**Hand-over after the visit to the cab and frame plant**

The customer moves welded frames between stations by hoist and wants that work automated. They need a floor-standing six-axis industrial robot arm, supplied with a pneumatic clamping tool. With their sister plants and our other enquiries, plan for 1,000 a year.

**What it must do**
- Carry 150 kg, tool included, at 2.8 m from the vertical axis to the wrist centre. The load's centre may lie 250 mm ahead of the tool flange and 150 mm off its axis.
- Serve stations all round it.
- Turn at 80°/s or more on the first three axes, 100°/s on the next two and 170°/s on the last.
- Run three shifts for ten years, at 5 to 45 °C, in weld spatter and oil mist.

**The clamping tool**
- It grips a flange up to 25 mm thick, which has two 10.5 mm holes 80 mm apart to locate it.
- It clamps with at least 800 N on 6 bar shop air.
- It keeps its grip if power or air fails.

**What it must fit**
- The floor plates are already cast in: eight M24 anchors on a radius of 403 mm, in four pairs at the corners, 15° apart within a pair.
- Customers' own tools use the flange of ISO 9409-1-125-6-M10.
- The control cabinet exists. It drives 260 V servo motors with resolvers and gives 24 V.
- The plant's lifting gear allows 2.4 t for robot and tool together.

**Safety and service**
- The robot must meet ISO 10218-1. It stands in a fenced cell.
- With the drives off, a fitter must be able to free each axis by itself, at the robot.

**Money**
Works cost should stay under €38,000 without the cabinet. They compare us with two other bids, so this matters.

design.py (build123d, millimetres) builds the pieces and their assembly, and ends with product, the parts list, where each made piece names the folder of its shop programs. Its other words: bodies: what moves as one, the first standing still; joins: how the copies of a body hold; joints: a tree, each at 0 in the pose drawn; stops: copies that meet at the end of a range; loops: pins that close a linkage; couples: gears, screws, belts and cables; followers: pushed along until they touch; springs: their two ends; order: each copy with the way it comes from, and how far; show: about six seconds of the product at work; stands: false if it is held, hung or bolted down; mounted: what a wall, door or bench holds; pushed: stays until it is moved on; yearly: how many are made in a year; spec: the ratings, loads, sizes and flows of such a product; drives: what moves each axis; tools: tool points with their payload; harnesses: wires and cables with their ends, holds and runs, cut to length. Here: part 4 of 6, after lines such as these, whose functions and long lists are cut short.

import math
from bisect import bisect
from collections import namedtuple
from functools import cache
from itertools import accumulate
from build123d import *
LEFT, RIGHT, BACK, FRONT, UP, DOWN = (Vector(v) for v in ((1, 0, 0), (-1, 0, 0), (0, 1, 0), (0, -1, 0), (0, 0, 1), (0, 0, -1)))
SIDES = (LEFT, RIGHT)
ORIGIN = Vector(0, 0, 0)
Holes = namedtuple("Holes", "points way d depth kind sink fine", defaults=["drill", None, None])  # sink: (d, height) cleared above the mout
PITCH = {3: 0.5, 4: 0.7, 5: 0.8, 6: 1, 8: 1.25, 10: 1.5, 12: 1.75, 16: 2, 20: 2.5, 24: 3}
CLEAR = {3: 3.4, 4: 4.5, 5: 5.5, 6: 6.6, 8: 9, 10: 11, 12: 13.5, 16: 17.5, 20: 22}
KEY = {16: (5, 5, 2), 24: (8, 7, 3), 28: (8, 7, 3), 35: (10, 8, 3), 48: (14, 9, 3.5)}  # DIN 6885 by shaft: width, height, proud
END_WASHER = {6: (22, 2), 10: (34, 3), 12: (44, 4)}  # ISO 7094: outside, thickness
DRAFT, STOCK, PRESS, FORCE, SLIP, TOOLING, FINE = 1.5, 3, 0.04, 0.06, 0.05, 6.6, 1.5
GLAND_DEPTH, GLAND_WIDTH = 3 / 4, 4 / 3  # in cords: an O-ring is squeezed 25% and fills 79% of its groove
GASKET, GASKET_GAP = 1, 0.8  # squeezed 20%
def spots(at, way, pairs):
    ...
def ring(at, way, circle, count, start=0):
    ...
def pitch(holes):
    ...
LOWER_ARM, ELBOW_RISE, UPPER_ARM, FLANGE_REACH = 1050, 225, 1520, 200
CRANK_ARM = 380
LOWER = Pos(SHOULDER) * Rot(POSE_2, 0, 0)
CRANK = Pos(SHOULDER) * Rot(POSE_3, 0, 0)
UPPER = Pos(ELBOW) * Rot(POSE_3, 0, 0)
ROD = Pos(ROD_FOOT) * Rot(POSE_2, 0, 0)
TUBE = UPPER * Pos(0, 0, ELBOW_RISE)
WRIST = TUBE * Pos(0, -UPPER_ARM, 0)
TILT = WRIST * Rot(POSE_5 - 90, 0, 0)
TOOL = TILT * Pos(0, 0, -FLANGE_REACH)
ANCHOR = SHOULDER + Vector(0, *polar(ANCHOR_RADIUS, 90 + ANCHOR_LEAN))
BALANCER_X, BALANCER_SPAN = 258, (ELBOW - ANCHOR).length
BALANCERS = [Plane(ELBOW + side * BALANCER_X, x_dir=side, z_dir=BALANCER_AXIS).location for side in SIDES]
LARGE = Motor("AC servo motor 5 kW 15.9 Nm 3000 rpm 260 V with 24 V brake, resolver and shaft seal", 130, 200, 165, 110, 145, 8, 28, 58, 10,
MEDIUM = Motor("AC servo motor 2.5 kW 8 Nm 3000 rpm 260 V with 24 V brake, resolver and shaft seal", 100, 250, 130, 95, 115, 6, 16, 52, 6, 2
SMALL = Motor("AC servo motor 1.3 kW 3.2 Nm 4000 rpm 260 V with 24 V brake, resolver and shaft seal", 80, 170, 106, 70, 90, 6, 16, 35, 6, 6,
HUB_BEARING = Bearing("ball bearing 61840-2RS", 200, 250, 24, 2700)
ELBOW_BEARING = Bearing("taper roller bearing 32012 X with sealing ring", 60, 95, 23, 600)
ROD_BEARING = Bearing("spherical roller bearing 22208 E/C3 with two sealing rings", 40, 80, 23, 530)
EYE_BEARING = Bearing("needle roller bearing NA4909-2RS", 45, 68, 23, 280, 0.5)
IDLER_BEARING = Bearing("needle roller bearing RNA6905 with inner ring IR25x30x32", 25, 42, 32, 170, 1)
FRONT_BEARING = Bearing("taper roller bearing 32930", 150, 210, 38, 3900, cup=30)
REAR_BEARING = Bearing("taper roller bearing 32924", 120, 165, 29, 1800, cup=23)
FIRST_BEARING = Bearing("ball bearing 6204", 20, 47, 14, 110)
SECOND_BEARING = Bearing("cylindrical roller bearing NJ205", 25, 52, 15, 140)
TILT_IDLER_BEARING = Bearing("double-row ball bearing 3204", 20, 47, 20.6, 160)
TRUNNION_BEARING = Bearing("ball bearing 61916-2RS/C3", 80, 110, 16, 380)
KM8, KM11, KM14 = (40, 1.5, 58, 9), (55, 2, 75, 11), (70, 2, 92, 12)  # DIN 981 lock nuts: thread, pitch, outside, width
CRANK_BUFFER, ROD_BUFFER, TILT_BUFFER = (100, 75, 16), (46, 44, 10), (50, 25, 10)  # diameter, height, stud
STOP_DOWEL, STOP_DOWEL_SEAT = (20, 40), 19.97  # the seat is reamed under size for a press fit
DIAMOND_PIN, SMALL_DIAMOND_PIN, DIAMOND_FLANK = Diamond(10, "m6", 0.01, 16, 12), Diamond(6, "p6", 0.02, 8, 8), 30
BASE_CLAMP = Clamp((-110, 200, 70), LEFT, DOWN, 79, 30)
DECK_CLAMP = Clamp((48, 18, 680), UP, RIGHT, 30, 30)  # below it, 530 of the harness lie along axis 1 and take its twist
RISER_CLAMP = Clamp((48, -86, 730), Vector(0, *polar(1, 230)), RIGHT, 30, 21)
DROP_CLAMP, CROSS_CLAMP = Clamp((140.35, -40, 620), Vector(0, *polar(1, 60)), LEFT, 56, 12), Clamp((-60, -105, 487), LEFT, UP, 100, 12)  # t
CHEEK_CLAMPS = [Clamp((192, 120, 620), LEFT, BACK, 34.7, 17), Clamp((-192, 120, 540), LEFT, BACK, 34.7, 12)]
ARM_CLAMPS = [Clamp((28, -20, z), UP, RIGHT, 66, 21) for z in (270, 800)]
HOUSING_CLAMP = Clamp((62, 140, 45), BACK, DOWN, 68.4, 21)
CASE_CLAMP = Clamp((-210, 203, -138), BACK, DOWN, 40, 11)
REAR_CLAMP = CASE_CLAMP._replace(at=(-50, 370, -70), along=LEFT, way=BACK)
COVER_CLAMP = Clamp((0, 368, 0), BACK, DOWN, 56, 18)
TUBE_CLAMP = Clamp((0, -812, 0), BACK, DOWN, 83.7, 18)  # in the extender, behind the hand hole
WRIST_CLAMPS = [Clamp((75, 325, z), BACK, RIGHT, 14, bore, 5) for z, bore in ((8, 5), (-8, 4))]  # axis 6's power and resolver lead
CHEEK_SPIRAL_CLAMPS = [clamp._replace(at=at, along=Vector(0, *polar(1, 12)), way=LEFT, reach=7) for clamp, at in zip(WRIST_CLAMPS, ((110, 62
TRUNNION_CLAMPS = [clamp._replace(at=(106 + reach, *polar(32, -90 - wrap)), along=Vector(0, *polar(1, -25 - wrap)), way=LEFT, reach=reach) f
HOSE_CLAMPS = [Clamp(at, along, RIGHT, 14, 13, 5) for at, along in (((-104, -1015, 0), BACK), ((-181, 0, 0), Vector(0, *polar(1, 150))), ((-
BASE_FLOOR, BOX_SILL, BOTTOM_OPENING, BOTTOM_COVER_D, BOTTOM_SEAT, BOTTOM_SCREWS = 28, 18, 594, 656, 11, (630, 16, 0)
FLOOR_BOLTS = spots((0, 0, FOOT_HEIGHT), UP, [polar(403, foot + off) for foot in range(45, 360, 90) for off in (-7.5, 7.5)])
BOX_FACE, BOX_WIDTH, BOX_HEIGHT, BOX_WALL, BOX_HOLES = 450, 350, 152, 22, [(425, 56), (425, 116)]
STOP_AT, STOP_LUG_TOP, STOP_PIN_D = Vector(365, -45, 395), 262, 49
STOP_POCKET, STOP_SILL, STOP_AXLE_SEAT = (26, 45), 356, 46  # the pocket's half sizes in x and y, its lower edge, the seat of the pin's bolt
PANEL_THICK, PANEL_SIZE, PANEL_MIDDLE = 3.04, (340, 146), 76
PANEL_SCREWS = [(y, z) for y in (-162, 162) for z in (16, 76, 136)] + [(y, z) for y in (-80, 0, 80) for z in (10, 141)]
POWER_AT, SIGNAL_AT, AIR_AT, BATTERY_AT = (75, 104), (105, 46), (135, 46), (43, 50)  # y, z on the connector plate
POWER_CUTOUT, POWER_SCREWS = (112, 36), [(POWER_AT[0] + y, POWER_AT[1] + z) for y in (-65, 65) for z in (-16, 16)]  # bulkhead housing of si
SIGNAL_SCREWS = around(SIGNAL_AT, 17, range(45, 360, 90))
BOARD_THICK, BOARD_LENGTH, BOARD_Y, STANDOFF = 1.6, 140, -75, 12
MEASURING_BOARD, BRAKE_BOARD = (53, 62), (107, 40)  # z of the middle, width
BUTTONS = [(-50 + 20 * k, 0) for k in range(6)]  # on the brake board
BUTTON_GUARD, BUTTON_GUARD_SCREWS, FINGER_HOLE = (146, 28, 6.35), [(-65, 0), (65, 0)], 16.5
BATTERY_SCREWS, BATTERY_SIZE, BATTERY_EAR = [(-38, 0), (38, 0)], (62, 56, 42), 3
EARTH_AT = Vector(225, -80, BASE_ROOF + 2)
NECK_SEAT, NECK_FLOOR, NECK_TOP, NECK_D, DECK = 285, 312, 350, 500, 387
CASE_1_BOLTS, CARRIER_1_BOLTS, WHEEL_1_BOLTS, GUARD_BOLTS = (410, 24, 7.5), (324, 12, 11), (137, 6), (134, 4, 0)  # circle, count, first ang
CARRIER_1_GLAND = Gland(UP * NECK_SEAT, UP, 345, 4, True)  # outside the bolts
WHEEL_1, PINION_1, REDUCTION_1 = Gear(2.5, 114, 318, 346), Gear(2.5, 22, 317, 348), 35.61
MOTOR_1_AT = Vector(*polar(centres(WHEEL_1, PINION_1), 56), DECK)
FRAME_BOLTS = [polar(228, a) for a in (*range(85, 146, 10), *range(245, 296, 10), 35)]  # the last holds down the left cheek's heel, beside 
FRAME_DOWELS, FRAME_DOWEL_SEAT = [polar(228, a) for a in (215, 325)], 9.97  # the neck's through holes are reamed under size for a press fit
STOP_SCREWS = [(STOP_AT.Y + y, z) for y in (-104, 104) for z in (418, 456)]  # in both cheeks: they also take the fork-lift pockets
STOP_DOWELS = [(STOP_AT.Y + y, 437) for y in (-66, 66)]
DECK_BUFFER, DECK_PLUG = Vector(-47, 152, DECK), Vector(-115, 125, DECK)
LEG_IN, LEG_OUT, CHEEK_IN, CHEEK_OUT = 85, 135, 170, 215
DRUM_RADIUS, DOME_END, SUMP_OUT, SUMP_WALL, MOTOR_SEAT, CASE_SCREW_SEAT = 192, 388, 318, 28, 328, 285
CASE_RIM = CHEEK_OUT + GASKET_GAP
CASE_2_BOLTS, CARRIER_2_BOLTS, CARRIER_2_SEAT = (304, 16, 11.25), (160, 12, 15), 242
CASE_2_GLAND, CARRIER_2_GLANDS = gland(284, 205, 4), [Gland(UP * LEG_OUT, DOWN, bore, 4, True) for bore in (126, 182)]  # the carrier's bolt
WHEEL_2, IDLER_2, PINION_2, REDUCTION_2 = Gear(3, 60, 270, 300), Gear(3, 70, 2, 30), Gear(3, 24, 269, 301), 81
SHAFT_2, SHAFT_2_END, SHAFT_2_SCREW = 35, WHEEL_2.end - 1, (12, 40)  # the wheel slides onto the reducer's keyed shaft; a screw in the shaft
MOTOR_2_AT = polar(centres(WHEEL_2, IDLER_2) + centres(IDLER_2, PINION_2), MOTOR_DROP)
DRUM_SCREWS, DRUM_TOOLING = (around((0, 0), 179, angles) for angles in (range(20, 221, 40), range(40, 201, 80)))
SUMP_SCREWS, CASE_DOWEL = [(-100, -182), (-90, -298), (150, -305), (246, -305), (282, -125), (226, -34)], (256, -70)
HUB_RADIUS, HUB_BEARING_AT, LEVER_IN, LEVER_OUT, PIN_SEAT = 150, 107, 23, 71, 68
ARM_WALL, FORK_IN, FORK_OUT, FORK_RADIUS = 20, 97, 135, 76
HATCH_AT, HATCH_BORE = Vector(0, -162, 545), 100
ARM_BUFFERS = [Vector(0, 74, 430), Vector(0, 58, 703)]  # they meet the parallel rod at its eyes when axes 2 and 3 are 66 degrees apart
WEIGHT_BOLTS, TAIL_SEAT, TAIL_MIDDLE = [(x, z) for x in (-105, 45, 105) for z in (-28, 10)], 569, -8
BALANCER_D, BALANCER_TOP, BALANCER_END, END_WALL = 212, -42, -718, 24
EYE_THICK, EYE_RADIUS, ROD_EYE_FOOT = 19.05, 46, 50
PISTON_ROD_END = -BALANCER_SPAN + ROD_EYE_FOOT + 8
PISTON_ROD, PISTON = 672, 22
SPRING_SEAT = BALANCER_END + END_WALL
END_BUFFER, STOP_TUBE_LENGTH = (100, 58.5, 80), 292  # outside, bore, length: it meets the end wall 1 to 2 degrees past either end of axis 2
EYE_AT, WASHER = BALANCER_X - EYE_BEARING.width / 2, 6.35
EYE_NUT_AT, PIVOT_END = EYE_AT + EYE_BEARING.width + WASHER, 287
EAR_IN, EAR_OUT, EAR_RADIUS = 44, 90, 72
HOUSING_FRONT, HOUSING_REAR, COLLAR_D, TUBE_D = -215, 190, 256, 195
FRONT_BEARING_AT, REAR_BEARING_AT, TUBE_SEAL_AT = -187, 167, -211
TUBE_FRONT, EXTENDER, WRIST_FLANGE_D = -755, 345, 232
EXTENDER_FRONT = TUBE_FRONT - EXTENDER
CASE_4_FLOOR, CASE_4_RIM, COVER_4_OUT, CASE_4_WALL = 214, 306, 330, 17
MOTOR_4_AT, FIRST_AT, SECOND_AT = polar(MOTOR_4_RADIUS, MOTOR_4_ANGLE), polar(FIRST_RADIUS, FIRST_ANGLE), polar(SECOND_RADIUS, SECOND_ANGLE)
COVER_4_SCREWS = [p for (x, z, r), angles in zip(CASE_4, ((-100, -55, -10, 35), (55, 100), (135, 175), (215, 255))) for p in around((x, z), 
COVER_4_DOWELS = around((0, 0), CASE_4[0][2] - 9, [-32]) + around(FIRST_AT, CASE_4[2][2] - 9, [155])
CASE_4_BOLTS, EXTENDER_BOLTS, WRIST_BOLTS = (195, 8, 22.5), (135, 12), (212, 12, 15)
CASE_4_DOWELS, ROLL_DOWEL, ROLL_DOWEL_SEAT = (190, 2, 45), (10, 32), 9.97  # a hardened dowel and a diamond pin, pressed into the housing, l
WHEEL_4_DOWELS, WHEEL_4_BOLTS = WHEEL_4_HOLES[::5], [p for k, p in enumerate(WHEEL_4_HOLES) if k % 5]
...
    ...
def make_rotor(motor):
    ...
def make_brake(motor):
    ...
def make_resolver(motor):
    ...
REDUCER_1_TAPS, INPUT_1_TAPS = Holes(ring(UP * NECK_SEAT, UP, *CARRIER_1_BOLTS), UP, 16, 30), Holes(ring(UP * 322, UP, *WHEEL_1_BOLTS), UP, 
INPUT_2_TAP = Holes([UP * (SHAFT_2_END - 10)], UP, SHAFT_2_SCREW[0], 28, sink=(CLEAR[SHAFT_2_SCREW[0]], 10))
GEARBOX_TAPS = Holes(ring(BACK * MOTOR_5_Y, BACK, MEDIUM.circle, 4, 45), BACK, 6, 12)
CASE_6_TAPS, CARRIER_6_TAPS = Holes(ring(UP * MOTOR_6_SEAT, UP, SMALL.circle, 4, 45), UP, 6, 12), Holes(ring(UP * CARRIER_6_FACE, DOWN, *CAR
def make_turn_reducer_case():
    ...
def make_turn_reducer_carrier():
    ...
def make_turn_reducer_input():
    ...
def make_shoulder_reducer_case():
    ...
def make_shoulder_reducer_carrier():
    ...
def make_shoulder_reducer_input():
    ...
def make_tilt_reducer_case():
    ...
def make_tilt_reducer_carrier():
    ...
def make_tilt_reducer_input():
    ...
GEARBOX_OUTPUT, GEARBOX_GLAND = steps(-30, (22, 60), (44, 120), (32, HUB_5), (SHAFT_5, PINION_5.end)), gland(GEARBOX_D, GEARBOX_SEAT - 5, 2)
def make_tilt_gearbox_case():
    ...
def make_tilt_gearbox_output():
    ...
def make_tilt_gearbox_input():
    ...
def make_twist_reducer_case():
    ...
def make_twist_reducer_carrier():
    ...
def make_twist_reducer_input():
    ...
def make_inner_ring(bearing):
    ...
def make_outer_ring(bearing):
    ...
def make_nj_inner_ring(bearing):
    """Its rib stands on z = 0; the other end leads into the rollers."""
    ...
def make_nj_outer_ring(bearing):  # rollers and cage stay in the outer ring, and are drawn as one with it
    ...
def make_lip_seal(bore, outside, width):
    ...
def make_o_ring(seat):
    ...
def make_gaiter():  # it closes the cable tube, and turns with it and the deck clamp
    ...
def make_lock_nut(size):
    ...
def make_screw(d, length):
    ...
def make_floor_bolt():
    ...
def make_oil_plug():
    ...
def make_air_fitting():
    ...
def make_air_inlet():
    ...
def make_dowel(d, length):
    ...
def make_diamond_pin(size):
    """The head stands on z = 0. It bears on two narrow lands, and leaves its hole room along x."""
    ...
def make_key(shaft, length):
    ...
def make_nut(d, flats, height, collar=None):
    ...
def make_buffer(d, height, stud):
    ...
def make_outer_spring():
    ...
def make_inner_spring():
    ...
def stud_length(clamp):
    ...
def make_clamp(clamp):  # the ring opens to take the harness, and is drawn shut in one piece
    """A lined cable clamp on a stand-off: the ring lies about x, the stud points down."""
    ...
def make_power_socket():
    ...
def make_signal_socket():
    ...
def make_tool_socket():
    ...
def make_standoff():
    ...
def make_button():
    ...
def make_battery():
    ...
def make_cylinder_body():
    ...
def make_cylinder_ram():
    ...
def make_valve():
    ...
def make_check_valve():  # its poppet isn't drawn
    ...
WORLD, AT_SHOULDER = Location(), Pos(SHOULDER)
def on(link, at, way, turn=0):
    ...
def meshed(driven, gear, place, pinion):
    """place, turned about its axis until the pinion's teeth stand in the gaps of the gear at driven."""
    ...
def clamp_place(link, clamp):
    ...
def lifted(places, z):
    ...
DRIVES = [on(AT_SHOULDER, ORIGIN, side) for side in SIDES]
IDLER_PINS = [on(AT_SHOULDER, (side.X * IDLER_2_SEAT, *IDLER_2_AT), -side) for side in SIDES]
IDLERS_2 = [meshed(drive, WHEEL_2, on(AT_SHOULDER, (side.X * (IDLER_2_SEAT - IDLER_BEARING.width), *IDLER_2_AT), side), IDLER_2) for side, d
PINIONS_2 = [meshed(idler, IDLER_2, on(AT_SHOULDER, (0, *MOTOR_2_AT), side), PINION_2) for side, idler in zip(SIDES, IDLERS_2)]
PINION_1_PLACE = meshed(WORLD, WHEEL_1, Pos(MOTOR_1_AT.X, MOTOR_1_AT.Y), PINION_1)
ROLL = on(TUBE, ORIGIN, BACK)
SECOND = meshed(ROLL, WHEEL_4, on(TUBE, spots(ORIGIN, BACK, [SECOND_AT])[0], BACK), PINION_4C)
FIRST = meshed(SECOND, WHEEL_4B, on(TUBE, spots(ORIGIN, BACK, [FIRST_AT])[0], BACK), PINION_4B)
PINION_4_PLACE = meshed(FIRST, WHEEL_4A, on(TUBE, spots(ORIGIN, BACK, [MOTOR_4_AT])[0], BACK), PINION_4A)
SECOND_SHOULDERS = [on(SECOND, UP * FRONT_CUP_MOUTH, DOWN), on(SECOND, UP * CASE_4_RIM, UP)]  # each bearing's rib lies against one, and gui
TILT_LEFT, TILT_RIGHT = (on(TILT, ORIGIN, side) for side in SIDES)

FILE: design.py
CUPS = [on(TUBE, (CUP_AT[0], y, CUP_AT[1]), way, -way.Y * (CUP_ANGLE + 180)) for y, way in ((FRONT_CUP_MOUTH - SECOND_BEARING.width, BACK), (CASE_4_RIM + SECOND_BEARING.width + END_FLOAT, FRONT))]
DRIVE_5, IDLER_5_PIN = (on(WRIST, BACK * y, RIGHT) for y in (0, IDLER_5_Y))
IDLER_5_PLACE = meshed(DRIVE_5, WHEEL_5, IDLER_5_PIN, IDLER_5)
PINION_5_PLACE = meshed(IDLER_5_PLACE, IDLER_5, on(WRIST, BACK * PINION_5_Y, RIGHT), PINION_5)
MOTORS = [LARGE, LARGE, LARGE, MEDIUM, MEDIUM, SMALL]
SOCKET_WAYS = [FRONT, DOWN, DOWN, DOWN, UP, None]
STATORS = [on(WORLD, MOTOR_1_AT, UP, 90), *[on(AT_SHOULDER, (side.X * MOTOR_SEAT, *MOTOR_2_AT), side) for side in SIDES],
           on(TUBE, spots(BACK * HOUSING_REAR, BACK, [MOTOR_4_AT])[0], FRONT, -90), on(WRIST, BACK * MOTOR_5_Y, BACK, 180), on(TILT, UP * MOTOR_6_SEAT, UP)]
ROTORS = [PINION_1_PLACE * Pos(0, 0, DECK), *lifted(PINIONS_2, MOTOR_SEAT), PINION_4_PLACE * Pos(0, 0, HOUSING_REAR) * Rot(180, 0, 0), on(WRIST, BACK * MOTOR_5_Y, BACK), STATORS[5]]
JOURNALS, ANCHORS = [on(LOWER, UP * LOWER_ARM, side) for side in SIDES], [on(WORLD, ANCHOR, side) for side in SIDES]
ROD_PINS = [on(link, BACK * CRANK_ARM, LEFT) for link in (CRANK, UPPER)]
PISTONS = lifted(BALANCERS, PISTON_ROD_END)
PANEL, BOTTOM, HAND_HOLE_SEAT = on(WORLD, LEFT * (BOX_FACE + GASKET_GAP), LEFT), on(WORLD, UP * BOTTOM_SEAT, DOWN), on(ROLL, (-TUBE_SIDE, 0, HAND_HOLE_Y), RIGHT)
BUTTON_SEAT = PANEL * Pos(BOARD_Y, BRAKE_BOARD[0], PANEL_THICK)
BOARDS = [(board_place(board), board_holes(board)) for board in (MEASURING_BOARD, BRAKE_BOARD)]
MANIFOLD = TUBE * Pos(0, MANIFOLD_Y, TUBE_FLAT)
VALVE = on(TOOL, VALVE_AT, FRONT)
BATTERY, HATCH_SEAT, GEARBOX = on(PANEL, BATTERY_AT, DOWN), on(LOWER, HATCH_AT, FRONT), on(WRIST, BACK * GEARBOX_Y, RIGHT)
WHEEL_2_ENDS = lifted(DRIVES, WHEEL_2.end)
SHAFT_ENDS = [on(place, DOWN * (motor.reach + 1), DOWN) for motor, place in zip(MOTORS[:4], ROTORS)]
GASKET_SUNK = (GASKET - GASKET_GAP) / 2


def heads(link, points, way=UP):
    return [on(link, p, way) for p in points]


def circle_of(link, z, bolts, way=UP):
    return heads(link, ring(UP * z, UP, *bolts), way)


def under(link, holes):
    return heads(link, holes.points, holes.way)


def pin_pair(link, points, way):
    """The places of a dowel and of its diamond pin, whose x points at the dowel."""
    dowel, diamond = points
    return on(link, dowel, way), link * Plane(diamond, x_dir=dowel - diamond, z_dir=way).location


FRAME_PINS = pin_pair(WORLD, spots(UP * NECK_TOP, UP, FRAME_DOWELS), UP)
CASE_4_PINS = pin_pair(TUBE, ring(BACK * HOUSING_REAR, BACK, *CASE_4_DOWELS), BACK)
COVER_4_PINS = pin_pair(TUBE, spots(BACK * CASE_4_RIM, BACK, COVER_4_DOWELS[::-1]), BACK)

O_RINGS = {  # what they seal: groove, places of the piece that has it
    "Large motor": (motor_gland(LARGE), STATORS[:3]), "Medium motor": (motor_gland(MEDIUM), STATORS[3:5]), "Small motor": (motor_gland(SMALL), STATORS[5:]),
    "Neck": (CARRIER_1_GLAND, [WORLD]), "Cable tube": (TUBE_GLANDS[0]._replace(at=ORIGIN), [Pos(g.at) for g in TUBE_GLANDS]),
    "Cheek": (CASE_2_GLAND, DRIVES), "Inner hub": (CARRIER_2_GLANDS[0], DRIVES), "Outer hub": (CARRIER_2_GLANDS[1], DRIVES), "Hatch": (HATCH_GLAND, [HATCH_SEAT]),
    "Roll case": (CASE_4_GLAND, [TUBE]), "Roll wheel": (WHEEL_4_GLAND, [ROLL]), "Cup": (CUP_GLAND, CUPS[1:]), "Gearbox": (GEARBOX_GLAND, [GEARBOX]),
    "Tilt case": (CASE_5_GLAND, [DRIVE_5]), "Tilt carrier": (CARRIER_5_GLAND, [TILT_RIGHT]),
}  # neck and frame meet above the oil's level, on flange sealant that isn't drawn
# Screws are class 12.9. They, the slotted nuts, the studs, the guide rods and the balancers' threads go in with threadlocker.
SCREWS = {  # what they hold: thread, length, places
    "turn case": (12, 80, circle_of(WORLD, 250, CASE_1_BOLTS)),
    "neck": (16, 50, circle_of(WORLD, NECK_FLOOR, CARRIER_1_BOLTS)),
    "centre wheel": (6, 30, under(WORLD, CENTRE_WHEEL_CUTS[0])),
    "frame": (16, 65, heads(WORLD, spots(UP * DECK, UP, FRAME_BOLTS))),
    "cable tube": (6, 16, under(WORLD, CABLE_TUBE_CUTS[0])),
    "harness bracket": (8, 20, heads(WORLD, spots(UP * (DECK + BRACKET_THICK), UP, BRACKET_SCREWS))),
    "stop bracket": (20, 70, heads(WORLD, spots(LEFT * STOP_SEAT, LEFT, STOP_SCREWS), LEFT)),
    "stop pin": (20, 100, [on(WORLD, STOP_AT + LEFT * STOP_AXLE_SEAT, LEFT)]),
    "panel": (6, 16, heads(PANEL, spots(UP * PANEL_THICK, UP, PANEL_SCREWS))),
    "power socket": (4, 16, heads(PANEL, spots(UP * (PANEL_THICK + 5), UP, POWER_SCREWS))),
    "signal socket": (3, 6, heads(PANEL, spots(UP * (PANEL_THICK + 2.5), UP, SIGNAL_SCREWS))),
    "boards": (3, 6, [p for place, holes in BOARDS for p in heads(place, spots(UP * BOARD_THICK, UP, holes))]),
    "button guard": (4, 16, heads(PANEL, spots(UP * (PANEL_THICK + GASKET_GAP + BUTTON_GUARD[2]), UP, GUARD_ON_PANEL))),
    "battery": (4, 16, heads(PANEL, spots(UP * PANEL_THICK, UP, BATTERY_ON_PANEL))),
    "bottom cover": (6, 12, circle_of(BOTTOM, GASKET_GAP + PANEL_THICK, BOTTOM_SCREWS)),
    "earth": (6, 12, [on(WORLD, EARTH_AT + DOWN, DOWN)]),
    **{f"pinion {k + 1}": (m.centre, 20 if m is LARGE else 12, [place * Pos(0, 0, END_WASHER[m.centre][1])]) for k, (m, place) in enumerate(zip(MOTORS, SHAFT_ENDS))},
    **{f"motor {k + 1}": (m.screw, 25 if m is LARGE else 20, circle_of(place, 12, (m.circle, 4, 45))) for k, (m, place) in enumerate(zip(MOTORS, STATORS))},
    **{f"case {k + 2}": (12, 55, circle_of(place, 245, CASE_2_BOLTS)) for k, place in enumerate(DRIVES)},
    **{f"carrier {k + 2}": (16, 140, circle_of(on(link, ORIGIN, side), CARRIER_2_SEAT, CARRIER_2_BOLTS)) for k, (link, side) in enumerate(zip((LOWER, CRANK), SIDES))},
    **{f"wheel {k + 2}": (*SHAFT_2_SCREW, [place * Pos(0, 0, END_WASHER[SHAFT_2_SCREW[0]][1])]) for k, place in enumerate(WHEEL_2_ENDS)},
    **{f"gear case {k + 2}": (10, 90, heads(AT_SHOULDER, spots(side * CASE_SCREW_SEAT, side, DRUM_SCREWS + SUMP_SCREWS), side)) for k, side in enumerate(SIDES)},
    "counterweight": (20, 70, heads(CRANK, spots(BACK * TAIL_SEAT, FRONT, WEIGHT_BOLTS), FRONT)),
    **{f"clamp ring {k + 1}": (6, 12, circle_of(place, BALANCER_END - CLAMP_RING, CLAMP_RING_BOLTS, DOWN)) for k, place in enumerate(BALANCERS)},
    "roll case": (10, 30, circle_of(ROLL, CASE_4_SCREW_SEAT, CASE_4_BOLTS)),
    "roll wheel": (10, 90, under(ROLL, ROLL_WHEEL_CUTS[0])),
    "roll cover": (6, 25, heads(TUBE, spots(BACK * COVER_4_SCREW_SEAT, BACK, COVER_4_SCREWS), BACK)),
    "manifold": (6, 60, under(MANIFOLD, AIR_MANIFOLD_CUTS[0])),
    "rail": (6, 30, under(TUBE * Pos(0, GUARD_Y, TUBE_FLAT), HOSE_RAIL_CUTS[0])),
    "extender": (12, 40, circle_of(ROLL, TUBE_FRONT - 23, EXTENDER_BOLTS, DOWN)),
    "wrist": (10, 35, circle_of(ROLL, EXTENDER_FRONT + 18, WRIST_BOLTS)),
    "gearbox": (8, 20, circle_of(GEARBOX, GEARBOX_SEAT + 8, GEARBOX_BOLTS)),
    "plug cover": (5, 12, heads(HAND_HOLE_SEAT, spots(UP * (GASKET_GAP + PANEL_THICK), UP, PLUG_COVER_SCREWS))),
    "case 5": (8, 30, circle_of(DRIVE_5, CASE_5_FLANGE, CASE_5_BOLTS)),
    "carrier 5": (12, 65, heads(TILT_RIGHT, spots(UP * CASE_5_FLANGE, UP, CARRIER_5_BOLTS))),
    "trunnion": (6, 30, under(TILT_LEFT, TRUNNION_CUTS[0])),
    "gear cover": (5, 16, under(WRIST, GEAR_COVER_CUTS[1])),
    "cable cover": (5, 16, under(WRIST, CABLE_COVER_CUTS[1])),
    "twist case": (6, 40, circle_of(TILT, -150, CASE_6_BOLTS, DOWN)),
    "motor cap": (4, 16, under(TILT, MOTOR_CAP_CUTS[1])),
    "flange": (10, 25, under(TILT, TOOL_FLANGE_CUTS[3])),
    "tool": (10, 35, circle_of(TOOL, -TOOL_PLATE[2], TOOL_BOLTS, DOWN)),
    "cylinders": (6, 25, heads(TOOL, [p for at in RAM_POINTS for p in spots((*at, BAR_Z + PLATE), UP, CYLINDER_BOLTS)])),
    "moving jaw": (8, 25, under(TOOL * Pos(0, 0, JAW_Z - BEAM), MOVING_JAW_CUTS[0])),
    "fixed jaw": (8, 25, heads(TOOL, spots(UP * (ANVIL_Z - PLATE), UP, JAW_SCREWS), DOWN)),
    "valve": (6, 60, heads(VALVE, spots(UP * VALVE_SIZE[2], UP, VALVE_SCREWS))),
}


def screws(d, length):
    return [place * make_screw(d, length) for size, long, places in SCREWS.values() if (size, long) == (d, length) for place in places]


def each(piece, places):
    return [place * piece for place in places]


def o_rings(name):
    seat, places = O_RINGS[name]
    return each(make_o_ring(seat), [on(place, seat.at - seat.way * (seat.face * GLAND_DEPTH * seat.cord / 2), seat.way) for place in places])


def keyed(place, shaft, z, length):
    _, height, proud = KEY[shaft]
    return place * Pos(shaft / 2 + proud - height, 0, z) * make_key(shaft, length)


def end_washer(d):
    return make_washer(END_WASHER[d][0], CLEAR[d], END_WASHER[d][1])


if __name__ == "__main__":
    assembly = Compound(children=[
        WORLD * make_base(),  # Base-1
        *each(make_floor_bolt(), heads(WORLD, FLOOR_BOLTS)),  # Floor bolt
        BOTTOM * Pos(0, 0, -GASKET_SUNK) * make_bottom_cover_gasket(),  # Bottom cover gasket-1
        BOTTOM * Pos(0, 0, GASKET_GAP) * make_bottom_cover(),  # Bottom cover-1
        PANEL * Pos(0, 0, GASKET_SUNK - GASKET) * make_connector_plate_gasket(),  # Connector plate gasket-1
        BUTTON_SEAT * Pos(0, 0, -GASKET_SUNK) * make_button_membrane(),  # Button membrane-1
        BUTTON_SEAT * Pos(0, 0, GASKET_GAP) * make_button_guard(),  # Button guard-1
        PANEL * make_connector_plate(),  # Connector plate-1
        PANEL * Pos(*POWER_AT, PANEL_THICK) * make_power_socket(),  # Power socket-1
        PANEL * Pos(*SIGNAL_AT, PANEL_THICK) * make_signal_socket(),  # Signal socket-1
        PANEL * Pos(*AIR_AT, PANEL_THICK) * make_air_inlet(),  # Air inlet-1
        on(PANEL, (*AIR_AT, 0), DOWN) * make_nut(16, 24, 8),  # Inlet nut-1
        *each(make_nut(4, 7, 3.2, 5), heads(PANEL, spots(ORIGIN, UP, POWER_SCREWS + GUARD_ON_PANEL) + spots(DOWN * BATTERY_EAR, UP, BATTERY_ON_PANEL), DOWN)),  # Socket nut
        *each(make_standoff(), [p for place, holes in BOARDS for p in heads(place, spots(DOWN * STANDOFF, UP, holes))]),  # Standoff
        BOARDS[0][0] * make_measuring_board(),  # Measuring board-1
        BOARDS[1][0] * make_brake_board(),  # Brake board-1
        *each(make_button(), heads(BOARDS[1][0], spots(ORIGIN, UP, BUTTONS), DOWN)),  # Brake button
        BATTERY * make_battery(),  # Battery-1
        WORLD * make_turn_reducer_case(),  # Turn reducer case-1
        WORLD * make_turn_reducer_carrier(),  # Turn reducer carrier-1
        WORLD * make_turn_reducer_input(),  # Turn reducer input-1
        WORLD * make_neck(),  # Neck-1
        WORLD * make_centre_wheel(),  # Centre wheel-1
        PINION_1_PLACE * make_turn_pinion(),  # Turn pinion-1
        WORLD * make_frame(),  # Frame-1
        WORLD * make_cable_tube(),  # Cable tube-1
        WORLD * make_gaiter(),  # Gaiter-1
        WORLD * make_harness_bracket(),  # Harness bracket-1
        Pos(0, STOP_AT.Y) * make_stop_bracket(),  # Stop bracket-1
        Pos(STOP_AT) * make_stop_pin(),  # Stop pin-1
        *each(make_washer(*STOP_SHIM), [on(WORLD, STOP_AT + side * (STOP_PIN_D / 2 + 2 * SLIP), side) for side in SIDES]),  # Stop shim
        *each(make_dowel(*STOP_DOWEL), [*heads(WORLD, spots(LEFT * (CHEEK_OUT - 22), LEFT, STOP_DOWELS), LEFT),
                                        *[TUBE * Pos(0, ROLL_STOP_Y, z) for z in (RING_LAND / 2 - ROLL_STOP_DEPTH, HOUSING_STOP_TIP)]]),  # Stop dowel
        Pos(DECK_BUFFER) * make_buffer(*CRANK_BUFFER),  # Crank buffer-1
        *each(make_buffer(*ROD_BUFFER), heads(LOWER, ARM_BUFFERS, BACK)),  # Rod buffer
        *each(make_shoulder_reducer_case(), DRIVES),  # Shoulder reducer case
        *each(make_shoulder_reducer_carrier(), [on(LOWER, ORIGIN, LEFT), on(CRANK, ORIGIN, RIGHT)]),  # Shoulder reducer carrier
        *each(make_shoulder_reducer_input(), DRIVES),  # Shoulder reducer input
        *each(make_shoulder_wheel(), DRIVES),  # Shoulder wheel
        *each(end_washer(SHAFT_2_SCREW[0]), WHEEL_2_ENDS),  # Wheel end washer
        *each(make_shoulder_idler(), IDLERS_2),  # Shoulder idler
        *each(make_shoulder_pinion(), PINIONS_2),  # Shoulder pinion
        *each(make_idler_pin(), IDLER_PINS),  # Idler pin
        *each(end_washer(LARGE.centre), SHAFT_ENDS[:3]),  # Large end washer
        SHAFT_ENDS[3] * end_washer(MEDIUM.centre),  # Small end washer-1
        *each(make_inner_ring(IDLER_BEARING), IDLER_PINS),  # Idler bearing inner
        *each(make_outer_ring(IDLER_BEARING), IDLER_PINS),  # Idler bearing outer
        *each(make_gear_case_gasket(), [on(AT_SHOULDER, LEFT * (x - GASKET_SUNK), LEFT) for x in (CHEEK_OUT, -CASE_RIM)]),  # Gear case gasket
        AT_SHOULDER * make_gear_case_left(),  # Gear case left-1
        AT_SHOULDER * make_gear_case_right(),  # Gear case right-1
        STATORS[0] * make_stator(LARGE, SOCKET_WAYS[0]),  # Turn motor-1
        ROTORS[0] * make_rotor(LARGE),  # Turn rotor-1
        STATORS[0] * make_brake(LARGE),  # Turn brake-1
        STATORS[0] * make_resolver(LARGE),  # Turn resolver-1
        *each(make_stator(LARGE, SOCKET_WAYS[1]), STATORS[1:3]),  # Shoulder motor
        *each(make_rotor(LARGE), ROTORS[1:3]),  # Shoulder rotor
        *each(make_brake(LARGE), STATORS[1:3]),  # Shoulder brake
        *each(make_resolver(LARGE), STATORS[1:3]),  # Shoulder resolver
        STATORS[3] * make_stator(MEDIUM, SOCKET_WAYS[3]),  # Roll motor-1
        ROTORS[3] * make_rotor(MEDIUM),  # Roll rotor-1
        STATORS[3] * make_brake(MEDIUM),  # Roll brake-1
        STATORS[3] * make_resolver(MEDIUM),  # Roll resolver-1
        STATORS[4] * make_stator(MEDIUM, SOCKET_WAYS[4]),  # Tilt motor-1
        ROTORS[4] * make_rotor(MEDIUM),  # Tilt rotor-1
        STATORS[4] * make_brake(MEDIUM),  # Tilt brake-1
        STATORS[4] * make_resolver(MEDIUM),  # Tilt resolver-1
        STATORS[5] * make_stator(SMALL),  # Twist motor-1
        ROTORS[5] * make_rotor(SMALL),  # Twist rotor-1
        STATORS[5] * make_brake(SMALL),  # Twist brake-1
        STATORS[5] * make_resolver(SMALL),  # Twist resolver-1
        LOWER * make_lower_arm(),  # Lower arm-1
        HATCH_SEAT * make_hatch(),  # Hatch-1
        CRANK * make_crank(),  # Crank-1
        DRIVES[1] * Pos(0, 0, HUB_BEARING_AT) * make_inner_ring(HUB_BEARING),  # Hub bearing inner-1
        DRIVES[1] * Pos(0, 0, HUB_BEARING_AT) * make_outer_ring(HUB_BEARING),  # Hub bearing outer-1
        CRANK * make_counterweight(),  # Counterweight-1
        ROD * make_parallel_rod(),  # Parallel rod-1
        *each(make_rod_pin(), ROD_PINS),  # Rod pin
        *each(make_rod_spacer(), ROD_PINS),  # Rod spacer
        *each(make_inner_ring(ROD_BEARING), lifted(ROD_PINS, -ROD_BEARING.width / 2)),  # Rod bearing inner
        *each(make_outer_ring(ROD_BEARING), lifted(ROD_PINS, -ROD_BEARING.width / 2)),  # Rod bearing outer
        *each(make_elbow_journal(), JOURNALS),  # Elbow journal
        *each(make_inner_ring(ELBOW_BEARING), [on(UPPER, side * EAR_OUT, -side) for side in SIDES]),  # Elbow bearing inner
        *each(make_outer_ring(ELBOW_BEARING), [on(UPPER, side * EAR_OUT, -side) for side in SIDES]),  # Elbow bearing outer
        *each(make_lock_nut(KM14), lifted(JOURNALS, FORK_OUT)),  # Centring nut
        JOURNALS[0] * make_elbow_shaft(),  # Elbow shaft-1
        *each(make_lock_nut(KM11), lifted(JOURNALS, JOURNAL_END)),  # Nut
        *each(make_anchor_shaft(), ANCHORS),  # Anchor shaft
        *each(make_support_washer(), lifted(JOURNALS + ANCHORS, EYE_AT - WASHER) + lifted(JOURNALS + ANCHORS, EYE_NUT_AT - WASHER)),  # Support washer
        *each(make_inner_ring(EYE_BEARING), lifted(JOURNALS + ANCHORS, EYE_AT)),  # Eye bearing inner
        *each(make_outer_ring(EYE_BEARING), lifted(JOURNALS + ANCHORS, EYE_AT)),  # Eye bearing outer
        *each(make_lock_nut(KM8), lifted(JOURNALS + ANCHORS, EYE_NUT_AT) + lifted(ROD_PINS, ROD_NUT_AT)),  # Lock nut
        *each(make_balancer_shell(), BALANCERS),  # Balancer shell
        *each(make_balancer_cap(), BALANCERS),  # Balancer cap
        *each(make_cap_eye(), [on(place, RIGHT * EYE_THICK / 2, LEFT) for place in BALANCERS]),  # Cap eye
        *each(make_balancer_end_wall(), BALANCERS),  # Balancer end wall
        *each(make_guide_ring(), BALANCERS),  # Guide ring
        *each(make_clamp_ring(), lifted(BALANCERS, BALANCER_END - CLAMP_RING)),  # Clamp ring
        *each(make_guide_tube(), BALANCERS),  # Guide tube
        *each(make_washer(*ROD_BUSH), lifted(BALANCERS, SPRING_SEAT - ROD_BUSH[2])),  # Rod bush
        *each(make_washer(*WIPER), lifted(BALANCERS, BALANCER_END)),  # Wiper

        *each(make_washer(*GUIDE_BUSH), lifted(PISTONS, PISTON_ROD - GUIDE_BUSH[2])),  # Guide bush
        *each(make_outer_spring(), lifted(BALANCERS, SPRING_SEAT)),  # Outer spring
        *each(make_inner_spring(), lifted(BALANCERS, SPRING_SEAT)),  # Inner spring
        *each(make_piston_rod(), PISTONS),  # Piston rod
        *each(make_balancer_piston(), PISTONS),  # Balancer piston
        *each(make_stop_tube(), PISTONS),  # Stop tube
        *each(make_washer(*END_BUFFER), lifted(PISTONS, STOP_TUBE_END - END_BUFFER[2])),  # End buffer
        *each(make_rod_plug(), PISTONS),  # Rod plug
        *each(make_rod_eye(), [on(place, (-EYE_THICK / 2, 0, -BALANCER_SPAN), LEFT, 180) for place in BALANCERS]),  # Rod eye
        UPPER * make_arm_housing(),  # Arm housing-1
        ROLL * make_arm_tube(),  # Arm tube-1
        ROLL * Pos(0, 0, RING_AT) * make_stop_ring(),  # Stop ring-1
        ROLL * Pos(0, 0, RING_AT + RING_THICK) * make_stop_dog(),  # Stop dog-1
        ROLL * Pos(0, 0, TUBE_SEAL_AT) * make_lip_seal(180, FRONT_BEARING.outside, 15),  # Tube seal-1
        ROLL * Pos(0, 0, FRONT_BEARING_AT) * make_inner_ring(FRONT_BEARING),  # Front bearing inner-1
        ROLL * Pos(0, 0, FRONT_BEARING_AT) * make_outer_ring(FRONT_BEARING),  # Front bearing outer-1
        on(ROLL, UP * REAR_BEARING_END, DOWN) * make_inner_ring(REAR_BEARING),  # Rear bearing inner-1
        on(ROLL, UP * REAR_BEARING_END, DOWN) * make_outer_ring(REAR_BEARING),  # Rear bearing outer-1
        TUBE * make_roll_case(),  # Roll case-1
        on(TUBE, BACK * (COVER_4_RIM + GASKET_SUNK), FRONT) * make_roll_cover_gasket(),  # Roll cover gasket-1
        ROLL * Pos(0, 0, REAR_BEARING_END) * make_washer(PRELOAD_SHIM[0], REAR_BEARING.bore, PRELOAD_SHIM[1]),  # Preload shim-1
        TUBE * make_roll_cover(),  # Roll cover-1
        ROLL * make_roll_wheel(),  # Roll wheel-1
        ROLL * make_cable_sleeve(),  # Cable sleeve-1
        on(ROLL, UP * (COVER_4_RIM + SLEEVE_SEAL[2]), DOWN) * make_lip_seal(*SLEEVE_SEAL),  # Sleeve seal-1
        CUPS[0] * make_eccentric_cup(),  # Eccentric cup-1
        CUPS[1] * make_setting_cup(),  # Setting cup-1
        CUPS[0] * Pos(0, 0, -CUP_FLOOR) * make_cup_spindle(),  # Cup spindle-1
        on(TUBE, (CUP_AT[0], CUP_NUT_SEAT, CUP_AT[1]), BACK) * make_nut(CUP_STUD, *CUP_NUT),  # Cup nut-1
        *each(make_dowel(*ROLL_DOWEL), lifted([CASE_4_PINS[0], *lifted(heads(ROLL, WHEEL_4_DOWELS), HOUSING_REAR)], -ROLL_DOWEL[1] / 2)),  # Roll dowel
        SECOND * make_second_shaft(),  # Second shaft-1
        SECOND * make_second_wheel(),  # Second wheel-1
        FIRST * make_first_shaft(),  # First shaft-1
        FIRST * make_first_wheel(),  # First wheel-1
        keyed(FIRST, *FIRST_KEY),  # Key-1
        keyed(SECOND, *SECOND_KEY),  # Second key-1
        *each(make_inner_ring(FIRST_BEARING), [FIRST * Pos(0, 0, z) for z in (CASE_4_FLOOR - FIRST_BEARING.width, CASE_4_RIM)]),  # First bearing inner
        *each(make_outer_ring(FIRST_BEARING), [FIRST * Pos(0, 0, z) for z in (CASE_4_FLOOR - FIRST_BEARING.width, CASE_4_RIM)]),  # First bearing outer
        *each(make_nj_inner_ring(SECOND_BEARING), SECOND_SHOULDERS),  # Second bearing inner
        *each(make_nj_outer_ring(SECOND_BEARING), SECOND_SHOULDERS),  # Second bearing outer
        PINION_4_PLACE * make_roll_pinion(),  # Roll pinion-1
        MANIFOLD * make_air_manifold(),  # Air manifold-1
        *each(make_air_fitting(), under(MANIFOLD, AIR_MANIFOLD_CUTS[1]) + under(MANIFOLD, AIR_MANIFOLD_CUTS[3])),  # Air fitting
        TUBE * Pos(0, GUARD_Y, TUBE_FLAT) * make_hose_rail(),  # Hose rail-1
        ROLL * make_arm_extender(),  # Arm extender-1
        HAND_HOLE_SEAT * Pos(0, 0, -GASKET_SUNK) * make_plug_cover_gasket(),  # Plug cover gasket-1
        HAND_HOLE_SEAT * Pos(0, 0, GASKET_GAP) * make_plug_cover(),  # Plug cover-1
        WRIST * make_wrist_fork(),  # Wrist fork-1
        *each(make_buffer(*TILT_BUFFER), [WRIST * seat.location for seat in TILT_SEATS]),  # Tilt buffer
        on(WRIST, RIGHT * (GEAR_RIM + GASKET - GASKET_SUNK), LEFT) * make_gear_cover_gasket(),  # Gear cover gasket-1
        on(WRIST, LEFT * (CABLE_RIM - GASKET_SUNK), LEFT) * make_cable_cover_gasket(),  # Cable cover gasket-1
        WRIST * make_gear_cover(),  # Gear cover-1
        WRIST * make_cable_cover(),  # Cable cover-1
        WRIST * make_tilt_gearbox_case(),  # Tilt gearbox case-1
        on(WRIST, ORIGIN, BACK) * make_tilt_gearbox_input(),  # Tilt gearbox input-1
        PINION_5_PLACE * make_tilt_gearbox_output(),  # Tilt gearbox output-1
        PINION_5_PLACE * make_tilt_pinion(),  # Tilt pinion-1
        IDLER_5_PLACE * make_tilt_idler(),  # Tilt idler-1
        IDLER_5_PIN * make_tilt_idler_pin(),  # Tilt idler pin-1
        IDLER_5_PIN * Pos(0, 0, IDLER_5_SEAT) * make_washer(*IDLER_SHIM),  # Idler shim-1
        IDLER_5_PIN * Pos(0, 0, IDLER_5_FROM) * make_inner_ring(TILT_IDLER_BEARING),  # Tilt idler bearing inner-1
        IDLER_5_PIN * Pos(0, 0, IDLER_5_FROM) * make_outer_ring(TILT_IDLER_BEARING),  # Tilt idler bearing outer-1
        DRIVE_5 * make_tilt_wheel(),  # Tilt wheel-1
        DRIVE_5 * make_tilt_reducer_input(),  # Tilt reducer input-1
        DRIVE_5 * make_tilt_reducer_case(),  # Tilt reducer case-1
        TILT_RIGHT * make_tilt_reducer_carrier(),  # Tilt reducer carrier-1
        TILT_LEFT * make_trunnion(),  # Trunnion-1
        TILT_LEFT * Pos(0, 0, TRUNNION_BEARING_AT) * make_inner_ring(TRUNNION_BEARING),  # Trunnion bearing inner-1
        TILT_LEFT * Pos(0, 0, TRUNNION_BEARING_AT) * make_outer_ring(TRUNNION_BEARING),  # Trunnion bearing outer-1
        TILT * make_tilt_body(),  # Tilt body-1
        TILT * make_motor_cap(),  # Motor cap-1
        TILT * make_twist_reducer_case(),  # Twist reducer case-1
        TILT * make_twist_reducer_carrier(),  # Twist reducer carrier-1
        TILT * make_twist_reducer_input(),  # Twist reducer input-1
        TILT * make_tool_flange(),  # Tool flange-1
        *each(make_oil_plug(), [Pos(DECK_PLUG), *under(AT_SHOULDER, GEAR_CASE_LEFT_CUTS[-1]), *under(AT_SHOULDER, GEAR_CASE_RIGHT_CUTS[-1]),
                                *heads(TUBE, spots(BACK * COVER_4_OUT, BACK, COVER_4_PLUGS), BACK), *under(WRIST, WRIST_FILLER), *lifted(under(WORLD, NECK_DRAIN), -1.5),
                                *under(AT_SHOULDER, DOME_PLUGS), *under(AT_SHOULDER, *mirrored([DOME_PLUGS])), *lifted(under(TUBE, CASE_4_LEVEL), -1.5),
                                on(TILT, ANVIL_WAY.points[0] + LEFT * 15, LEFT)]),  # Oil plug
        *each(make_dowel(10, 24), [FRAME_PINS[0] * Pos(0, 0, -12), *[on(AT_SHOULDER, (side.X * (CHEEK_OUT - 12), *CASE_DOWEL), side) for side in SIDES],
                                   TOOL * Pos(*TOOL_DOWEL, -12)]),  # Dowel
        *each(make_diamond_pin(DIAMOND_PIN), [FRAME_PINS[1], CASE_4_PINS[1]]),  # Diamond pin
        COVER_4_PINS[0] * Pos(0, 0, -8) * make_dowel(6, 16),  # Cover dowel-1
        COVER_4_PINS[1] * make_diamond_pin(SMALL_DIAMOND_PIN),  # Cover diamond pin-1
        TILT * Pos(CARRIER_6_DOWEL) * make_diamond_pin(SMALL_DIAMOND_PIN),  # Flange dowel-1
        clamp_place(WORLD, BASE_CLAMP) * make_clamp(BASE_CLAMP),  # Base cable clamp-1
        clamp_place(WORLD, DECK_CLAMP) * make_clamp(DECK_CLAMP),  # Deck cable clamp-1
        clamp_place(WORLD, RISER_CLAMP) * make_clamp(RISER_CLAMP),  # Riser cable clamp-1
        clamp_place(WORLD, DROP_CLAMP) * make_clamp(DROP_CLAMP),  # Drop cable clamp-1
        clamp_place(WORLD, CROSS_CLAMP) * make_clamp(CROSS_CLAMP),  # Cross cable clamp-1
        clamp_place(WORLD, CHEEK_CLAMPS[0]) * make_clamp(CHEEK_CLAMPS[0]),  # Left cable clamp-1
        clamp_place(WORLD, CHEEK_CLAMPS[1]) * make_clamp(CHEEK_CLAMPS[1]),  # Right cable clamp-1
        *each(make_clamp(ARM_CLAMPS[0]), [clamp_place(LOWER, clamp) for clamp in ARM_CLAMPS]),  # Arm cable clamp
        clamp_place(UPPER, HOUSING_CLAMP) * make_clamp(HOUSING_CLAMP),  # Housing cable clamp-1
        *each(make_clamp(CASE_CLAMP), [clamp_place(TUBE, clamp) for clamp in (CASE_CLAMP, REAR_CLAMP)]),  # Case cable clamp
        clamp_place(TUBE, COVER_CLAMP) * make_clamp(COVER_CLAMP),  # Cover cable clamp-1
        clamp_place(TUBE, TUBE_CLAMP) * make_clamp(TUBE_CLAMP),  # Tube cable clamp-1
        clamp_place(WRIST, WRIST_CLAMPS[0]) * make_clamp(WRIST_CLAMPS[0]),  # Wrist cable clamp-1
        clamp_place(WRIST, WRIST_CLAMPS[1]) * make_clamp(WRIST_CLAMPS[1]),  # Resolver cable clamp-1
        *each(make_clamp(TRUNNION_CLAMPS[0]), [clamp_place(WRIST, CHEEK_SPIRAL_CLAMPS[0]), clamp_place(TILT, TRUNNION_CLAMPS[0])]),  # Spiral cable clamp
        clamp_place(WRIST, CHEEK_SPIRAL_CLAMPS[1]) * make_clamp(CHEEK_SPIRAL_CLAMPS[1]),  # Fork cable clamp-1
        clamp_place(TILT, TRUNNION_CLAMPS[1]) * make_clamp(TRUNNION_CLAMPS[1]),  # Trunnion cable clamp-1
        TOOL * Pos(0, 0, -TOOL_PLATE[2]) * make_tool_plate(),  # Tool plate-1
        TOOL * make_centring_boss(),  # Centring boss-1
        TOOL * Pos(0, COLUMN_Y) * make_tool_column(),  # Tool column-1
        *each(make_tool_gusset(), [on(TOOL, LEFT * x, LEFT) for x in (COLUMN[0] / 2, -COLUMN[0] / 2 - GUSSET)]),  # Tool gusset
        TOOL * Pos(0, 0, BAR_Z) * make_cylinder_bar(),  # Cylinder bar-1
        TOOL * Pos(0, 0, HEAD_UNDER) * make_head_plate(),  # Head plate-1
        on(TOOL, BACK * (VALVE_AT.Y + BEAM), FRONT) * make_tool_wall(),  # Tool wall-1
        TOOL * Pos(0, 0, ANVIL_Z - PLATE) * make_fixed_jaw(),  # Fixed jaw-1
        *each(make_guide_sleeve(), heads(TOOL, spots(ORIGIN, UP, GUIDE_POINTS))),  # Guide sleeve
        *each(make_washer(*SLEEVE_BUSH), [TOOL * Pos(*at, z) for z in (SLEEVE_END + 2, HEAD_UNDER - 2 - SLEEVE_BUSH[2]) for at in GUIDE_POINTS]),  # Sleeve bush
        *each(make_nut(RAM_THREAD[0], 16, 5), heads(TOOL, spots(UP * BEAM_Z, UP, RAM_POINTS))),  # Ram nut
        *each(make_guide_rod(), heads(TOOL, spots(ORIGIN, UP, GUIDE_POINTS))),  # Guide rod
        TOOL * Pos(0, 0, BEAM_UNDER) * make_cross_beam(),  # Cross beam-1
        TOOL * Pos(0, 0, JAW_Z - BEAM) * make_moving_jaw(),  # Moving jaw-1
        *each(make_cylinder_body(), heads(TOOL, spots(UP * BAR_Z, UP, RAM_POINTS))),  # Cylinder body
        *each(make_cylinder_ram(), heads(TOOL, spots(UP * BAR_Z, UP, RAM_POINTS))),  # Cylinder ram
        VALVE * make_valve(),  # Valve-1
        under(VALVE, VALVE_INLET)[0] * make_check_valve(),  # Check valve-1
        *each(make_dowel(*JAW_PIN), heads(TOOL, spots(UP * (ANVIL_Z - PLATE), UP, JAW_PINS))),  # Locating pin
        on(TUBE, TOOL_SOCKET, RIGHT) * make_tool_socket(),  # Tool socket-1
        *each(make_clamp(HOSE_CLAMPS[0]), map(clamp_place, (TUBE, WRIST, TOOL), HOSE_CLAMPS)),  # Hose clamp
        *o_rings("Large motor"),  # Large motor O-ring
        *o_rings("Medium motor"),  # Medium motor O-ring
        *o_rings("Small motor"),  # Small motor O-ring
        *o_rings("Neck"),  # Neck O-ring
        *o_rings("Cable tube"),  # Cable tube O-ring
        *o_rings("Cheek"),  # Cheek O-ring
        *o_rings("Inner hub"),  # Inner hub O-ring
        *o_rings("Outer hub"),  # Outer hub O-ring
        *o_rings("Hatch"),  # Hatch O-ring
        *o_rings("Roll case"),  # Roll case O-ring
        *o_rings("Roll wheel"),  # Roll wheel O-ring
        *o_rings("Cup"),  # Cup O-ring
        *o_rings("Gearbox"),  # Gearbox O-ring
        *o_rings("Tilt case"),  # Tilt case O-ring
        *o_rings("Tilt carrier"),  # Tilt carrier O-ring
        *screws(3, 6),  # Screw M3x6
        *screws(4, 16),  # Screw M4x16
        *screws(5, 12),  # Screw M5x12
        *screws(5, 16),  # Screw M5x16
        *screws(6, 12),  # Screw M6x12
        *screws(6, 16),  # Screw M6x16
        *screws(6, 20),  # Screw M6x20
        *screws(6, 25),  # Screw M6x25
        *screws(6, 30),  # Screw M6x30
        *screws(6, 40),  # Screw M6x40
        *screws(6, 60),  # Screw M6x60
        *screws(8, 20),  # Screw M8x20
        *screws(8, 25),  # Screw M8x25
        *screws(8, 30),  # Screw M8x30
        *screws(10, 20),  # Screw M10x20
        *screws(10, 25),  # Screw M10x25
        *screws(10, 30),  # Screw M10x30
        *screws(10, 35),  # Screw M10x35
        *screws(10, 90),  # Screw M10x90
        *screws(12, 40),  # Screw M12x40
        *screws(12, 55),  # Screw M12x55
        *screws(12, 65),  # Screw M12x65
        *screws(12, 80),  # Screw M12x80
        *screws(16, 50),  # Screw M16x50
        *screws(16, 65),  # Screw M16x65
        *screws(16, 140),  # Screw M16x140
        *screws(20, 70),  # Screw M20x70
        *screws(20, 100),  # Screw M20x100
    ])


# ================================================================ the product: pieces
def xyz(point):
    return [round(v, 4) for v in Vector(point)]


def spot(link, *point):
    return xyz((link * Pos(*point)).position)


def aim(link, way):
    return [round(v, 8) for v in (link * Pos(way)).position - link.position]


def copies(*names):
    """"Nut" stands for Nut-1, and ("Nut", 2, 3) for Nut-2 and Nut-3."""
    return [c for n in names for c in ([f"{n}-1"] if isinstance(n, str) else [f"{n[0]}-{k}" for k in n[1:]])]


def screwed(*groups):
    """The screws of those groups, as copies() takes them."""
    def numbers(group):
        size, earlier = SCREWS[group][:2], list(SCREWS)[:list(SCREWS).index(group)]
        first = 1 + sum(len(SCREWS[g][2]) for g in earlier if SCREWS[g][:2] == size)
        return ("Screw M{}x{}".format(*size), *range(first, first + len(SCREWS[group][2])))
    return [numbers(group) for group in groups]


def made(material, finish, *names, **words):
    return {name: {"folder": name.lower().replace(" ", "_"), "material": material, "finish": finish, **words} for name in names}


def bought(name, finish, grams, *threads, material="steel"):
    return {"bought": name, "finish": finish, "material": material, "grams": round(grams), **({"threads": list(threads)} if threads else {})}


def thread(d, start, end, pitch=None, male=True):
    return {"male": male, "d": d, "pitch": pitch or PITCH[d], "from": [0, 0, start], "to": [0, 0, end]}


def tapped(holes):
    return [{"male": False, "d": holes.d, "pitch": pitch(holes), "from": xyz(p), "to": xyz(p - holes.way * holes.depth)} for p in holes.points]


def rings(name, bearing, inner=0.5):
    return {f"{name} bearing {side}": bought(bearing.name, "steel", bearing.grams * share) for side, share in (("inner", inner), ("outer", 1 - inner))}


def motor_parts(name, motor):
    shares = {"motor": (ORANGE, 0.66), "rotor": ("steel", 0.22), "brake": ("blackened steel", 0.108), "resolver": ("copper", 0.012)}
    return {f"{name} {part}": bought(motor.name, finish, share * motor.grams, *(tapped(centre_hole(motor)) if part == "rotor" else ())) for part, (finish, share) in shares.items()}


def buffer(kind, size, grams):
    return bought("{} buffer {} x {} with stud M{}".format(kind, *size), "black rubber", grams, thread(size[2], 0, -size[2] - 4), material="rubber NR")


def cable_clamp(clamp):
    return bought(f"lined cable clamp {clamp.bore:g} on a stand-off M{clamp.stud} x {clamp.reach}", "zinc steel", clamp.stud ** 2 * (clamp.reach + 2 * clamp.bore) / 85,
                  thread(clamp.stud, -clamp.reach, -clamp.reach - stud_length(clamp)))


ORANGE, WHITE, DARK = "#e8501c paint", "#e4e2d8 paint", "blackened steel"
S235, S355, CRMO, C45 = "mild steel S235", "structural steel S355", "alloy steel 42CrMo4", "steel C45"
# Axis 1's bearings bear 12 kN m at rest and full stretch, 18 at the drives' rated torque, and 26 only in an emergency stop.
REDUCER_1 = f"hollow cycloidal reducer {REDUCTION_1}:1, 3100 Nm, with seals and main bearings for 20 kNm, 39 kNm in an emergency stop"
REDUCER_2, REDUCER_5, REDUCER_6 = (f"cycloidal reducer {ratio}:1, {rated} Nm, {rated * 2.5:.0f} Nm in starting and stopping, with main bearings and seals"
                                   for ratio, rated in ((REDUCTION_2, 3100), (REDUCTION_5, 1100), (REDUCTION_6, 410)))
GEARBOX_5 = "spiral bevel gearbox 1:1, 60 Nm, with seals"
CYLINDER = f"pneumatic cylinder ISO 15552 32 x {CYLINDER_STROKE}"
PIECES = {
    **made("ductile iron", ORANGE, "Base", "Neck", "Frame", "Stop bracket", "Lower arm", "Crank", "Parallel rod", "Arm housing", "Arm tube", "Arm extender", "Wrist fork", "Tilt body"),
    **made("cast iron", ORANGE, "Gear case left", "Gear case right", "Roll case", "Roll cover"),
    **made("cast steel", ORANGE, "Counterweight"),
    **made("aluminium A356", ORANGE, "Gear cover", "Cable cover"),
    **made("case-hardening steel 16MnCr5", "steel", "Centre wheel", "Turn pinion", "Shoulder pinion", "Shoulder idler", "Shoulder wheel", "Roll pinion", "First wheel", "First shaft",
           "Second wheel", "Second shaft", "Tilt pinion", "Tilt idler", "Tilt wheel"),
    **made(CRMO, "steel", "Roll wheel", "Idler pin", "Tilt idler pin"),
    **made(CRMO, DARK, "Trunnion", "Tool flange"),
    **made(CRMO, DARK, "Elbow journal", threads=[thread(KM14[0], FORK_OUT - 1, JOURNAL_END, KM14[1])]),
    **made(CRMO, DARK, "Elbow shaft", threads=[thread(nut[0], way * start, way * end, nut[1]) for way in (1, -1)
                                               for nut, start, end in ((KM8, EYE_NUT_AT, PIVOT_END), (KM11, JOURNAL_END - 1, SHAFT_THREAD_END))]),
    **made(CRMO, DARK, "Anchor shaft", threads=[thread(KM8[0], EYE_NUT_AT, PIVOT_END, KM8[1])]),
    **made(CRMO, DARK, "Rod pin", threads=[thread(KM8[0], ROD_NUT_AT - 3, ROD_NUT_AT + 12, KM8[1])]),
    **made(S355, ORANGE, "Stop pin"), **made(C45, DARK, "Rod spacer", "Centring boss"), **made(C45, "steel", "Cable sleeve", "Eccentric cup", "Cup spindle"),
    **made(C45, DARK, "Setting cup", threads=[thread(CUP_STUD, *STUD_THREAD, FINE)]),

    **made(S355, "steel", "Stop ring", "Stop dog"), **made(S355, DARK, "Stop tube"),
    **made(C45, "steel", "Guide rod", threads=[thread(12, BEAM_Z - 1, BEAM_UNDER + 4)]),
    **made(S235, "zinc steel", "Cross beam", threads=[*tapped(Holes(spots(UP * BEAM, UP, GUIDE_POINTS), UP, 12, BEAM)),
                                                      *tapped(Holes(spots(UP * BEAM, UP, RAM_POINTS), UP, RAM_THREAD[0], BEAM, fine=RAM_THREAD[1]))]),
    **made("aluminium 6061-T6", ORANGE, "Hatch", "Motor cap"), **made("aluminium 6061-T6", "aluminium", "Air manifold"), **made("aluminium 6063-T6", "black anodised aluminium", "Hose rail"),
    **made(S355, "zinc steel", "Cable tube"), **made(S355, ORANGE, "Balancer end wall", "Cap eye", "Rod eye"),
    **made(S355, ORANGE, "Balancer shell", threads=[thread(CAP_THREAD, CAP_RIM, CAP_IN - 4, 2, False)]),
    **made(S355, ORANGE, "Balancer cap", threads=[thread(CAP_THREAD, CAP_IN, CAP_RIM, 2), thread(GUIDE_THREAD, CAP_IN, BALANCER_TOP, FINE, False)]),
    **made(S355, "chrome", "Guide tube", threads=[thread(GUIDE_THREAD, BALANCER_TOP - 2, CAP_IN + 4, FINE)]),
    **made(S355, DARK, "Balancer piston", threads=[thread(56, PISTON_ROD, PISTON_ROD - PISTON, 2, False)]),
    **made(C45, "chrome", "Piston rod", threads=[thread(56, PISTON_ROD, PISTON_ROD - PISTON, 2), thread(48, 0, 28, 2, False)]),
    **made(S355, ORANGE, "Rod plug", threads=[thread(48, 24, 0, 2)]),
    **made(S355, DARK, "Guide ring"), **made("spring steel", DARK, "Outer spring", "Inner spring"),
    **made(S235, "zinc steel", "Connector plate", "Button guard", "Bottom cover", "Harness bracket", "Moving jaw"), **made(S235, DARK, "Clamp ring"), **made(S235, ORANGE, "Support washer", "Plug cover"),
    **made("rubber NBR", "black rubber", "Gear case gasket", "Roll cover gasket", "Gear cover gasket", "Cable cover gasket",
           "Connector plate gasket", "Bottom cover gasket", "Plug cover gasket", "Button membrane"),
    **made(S235, WHITE, "Tool plate", "Tool column", "Tool gusset", "Cylinder bar", "Head plate", "Tool wall", "Fixed jaw"), **made(S355, WHITE, "Guide sleeve"),
    **made("FR4", "green", "Measuring board", "Brake board"),
    **motor_parts("Turn", LARGE), **motor_parts("Shoulder", LARGE), **motor_parts("Roll", MEDIUM), **motor_parts("Tilt", MEDIUM), **motor_parts("Twist", SMALL),
    "Turn reducer case": bought(REDUCER_1, "dark grey paint", 38000), "Turn reducer carrier": bought(REDUCER_1, DARK, 46000, *tapped(REDUCER_1_TAPS)),
    "Turn reducer input": bought(REDUCER_1, "steel", 5000, *tapped(INPUT_1_TAPS)),
    "Shoulder reducer case": bought(REDUCER_2, ORANGE, 14000), "Shoulder reducer carrier": bought(REDUCER_2, DARK, 29500), "Shoulder reducer input": bought(REDUCER_2, "steel", 900, *tapped(INPUT_2_TAP)),
    "Tilt gearbox case": bought(GEARBOX_5, "dark grey paint", 6000, *tapped(GEARBOX_TAPS)), "Tilt gearbox input": bought(GEARBOX_5, "steel", 250), "Tilt gearbox output": bought(GEARBOX_5, "steel", 1100),
    "Tilt reducer case": bought(REDUCER_5, DARK, 3600), "Tilt reducer carrier": bought(REDUCER_5, DARK, 6700), "Tilt reducer input": bought(REDUCER_5, "steel", 340),
    "Twist reducer case": bought(REDUCER_6, ORANGE, 3200, *tapped(CASE_6_TAPS)), "Twist reducer carrier": bought(REDUCER_6, "steel", 3000, *tapped(CARRIER_6_TAPS)),
    "Twist reducer input": bought(REDUCER_6, "steel", 160),
    **rings("Hub", HUB_BEARING), **rings("Elbow", ELBOW_BEARING), **rings("Rod", ROD_BEARING), **rings("Eye", EYE_BEARING), **rings("Idler", IDLER_BEARING),
    **rings("Front", FRONT_BEARING), **rings("Rear", REAR_BEARING), **rings("First", FIRST_BEARING), **rings("Second", SECOND_BEARING, 0.25),
    **rings("Tilt idler", TILT_IDLER_BEARING), **rings("Trunnion", TRUNNION_BEARING),
    "Tube seal": bought("radial shaft seal DIN 3760 180 x 210 x 15", "black rubber", 220, material="rubber NBR"),
    "Sleeve seal": bought("radial shaft seal DIN 3760 70 x 90 x 10", "black rubber", 45, material="rubber NBR"),
    "Crank buffer": buffer("95 Shore A polyurethane", CRANK_BUFFER, 880), "Rod buffer": buffer("polyurethane", ROD_BUFFER, 100), "Tilt buffer": buffer("95 Shore A polyurethane", TILT_BUFFER, 85),
    "End buffer": bought("polyurethane ring buffer 100 x 58.5 x 80 on a steel disc", "black rubber", 700, material="rubber NR"),
    "Gaiter": bought("conical rubber cable gaiter 118 to 36, 270 long", "black rubber", 200, material="rubber NBR"),
    "Lock nut": bought("lock nut DIN 981 KM8", ORANGE, 85, thread(KM8[0], 0, KM8[3], KM8[1], False)),
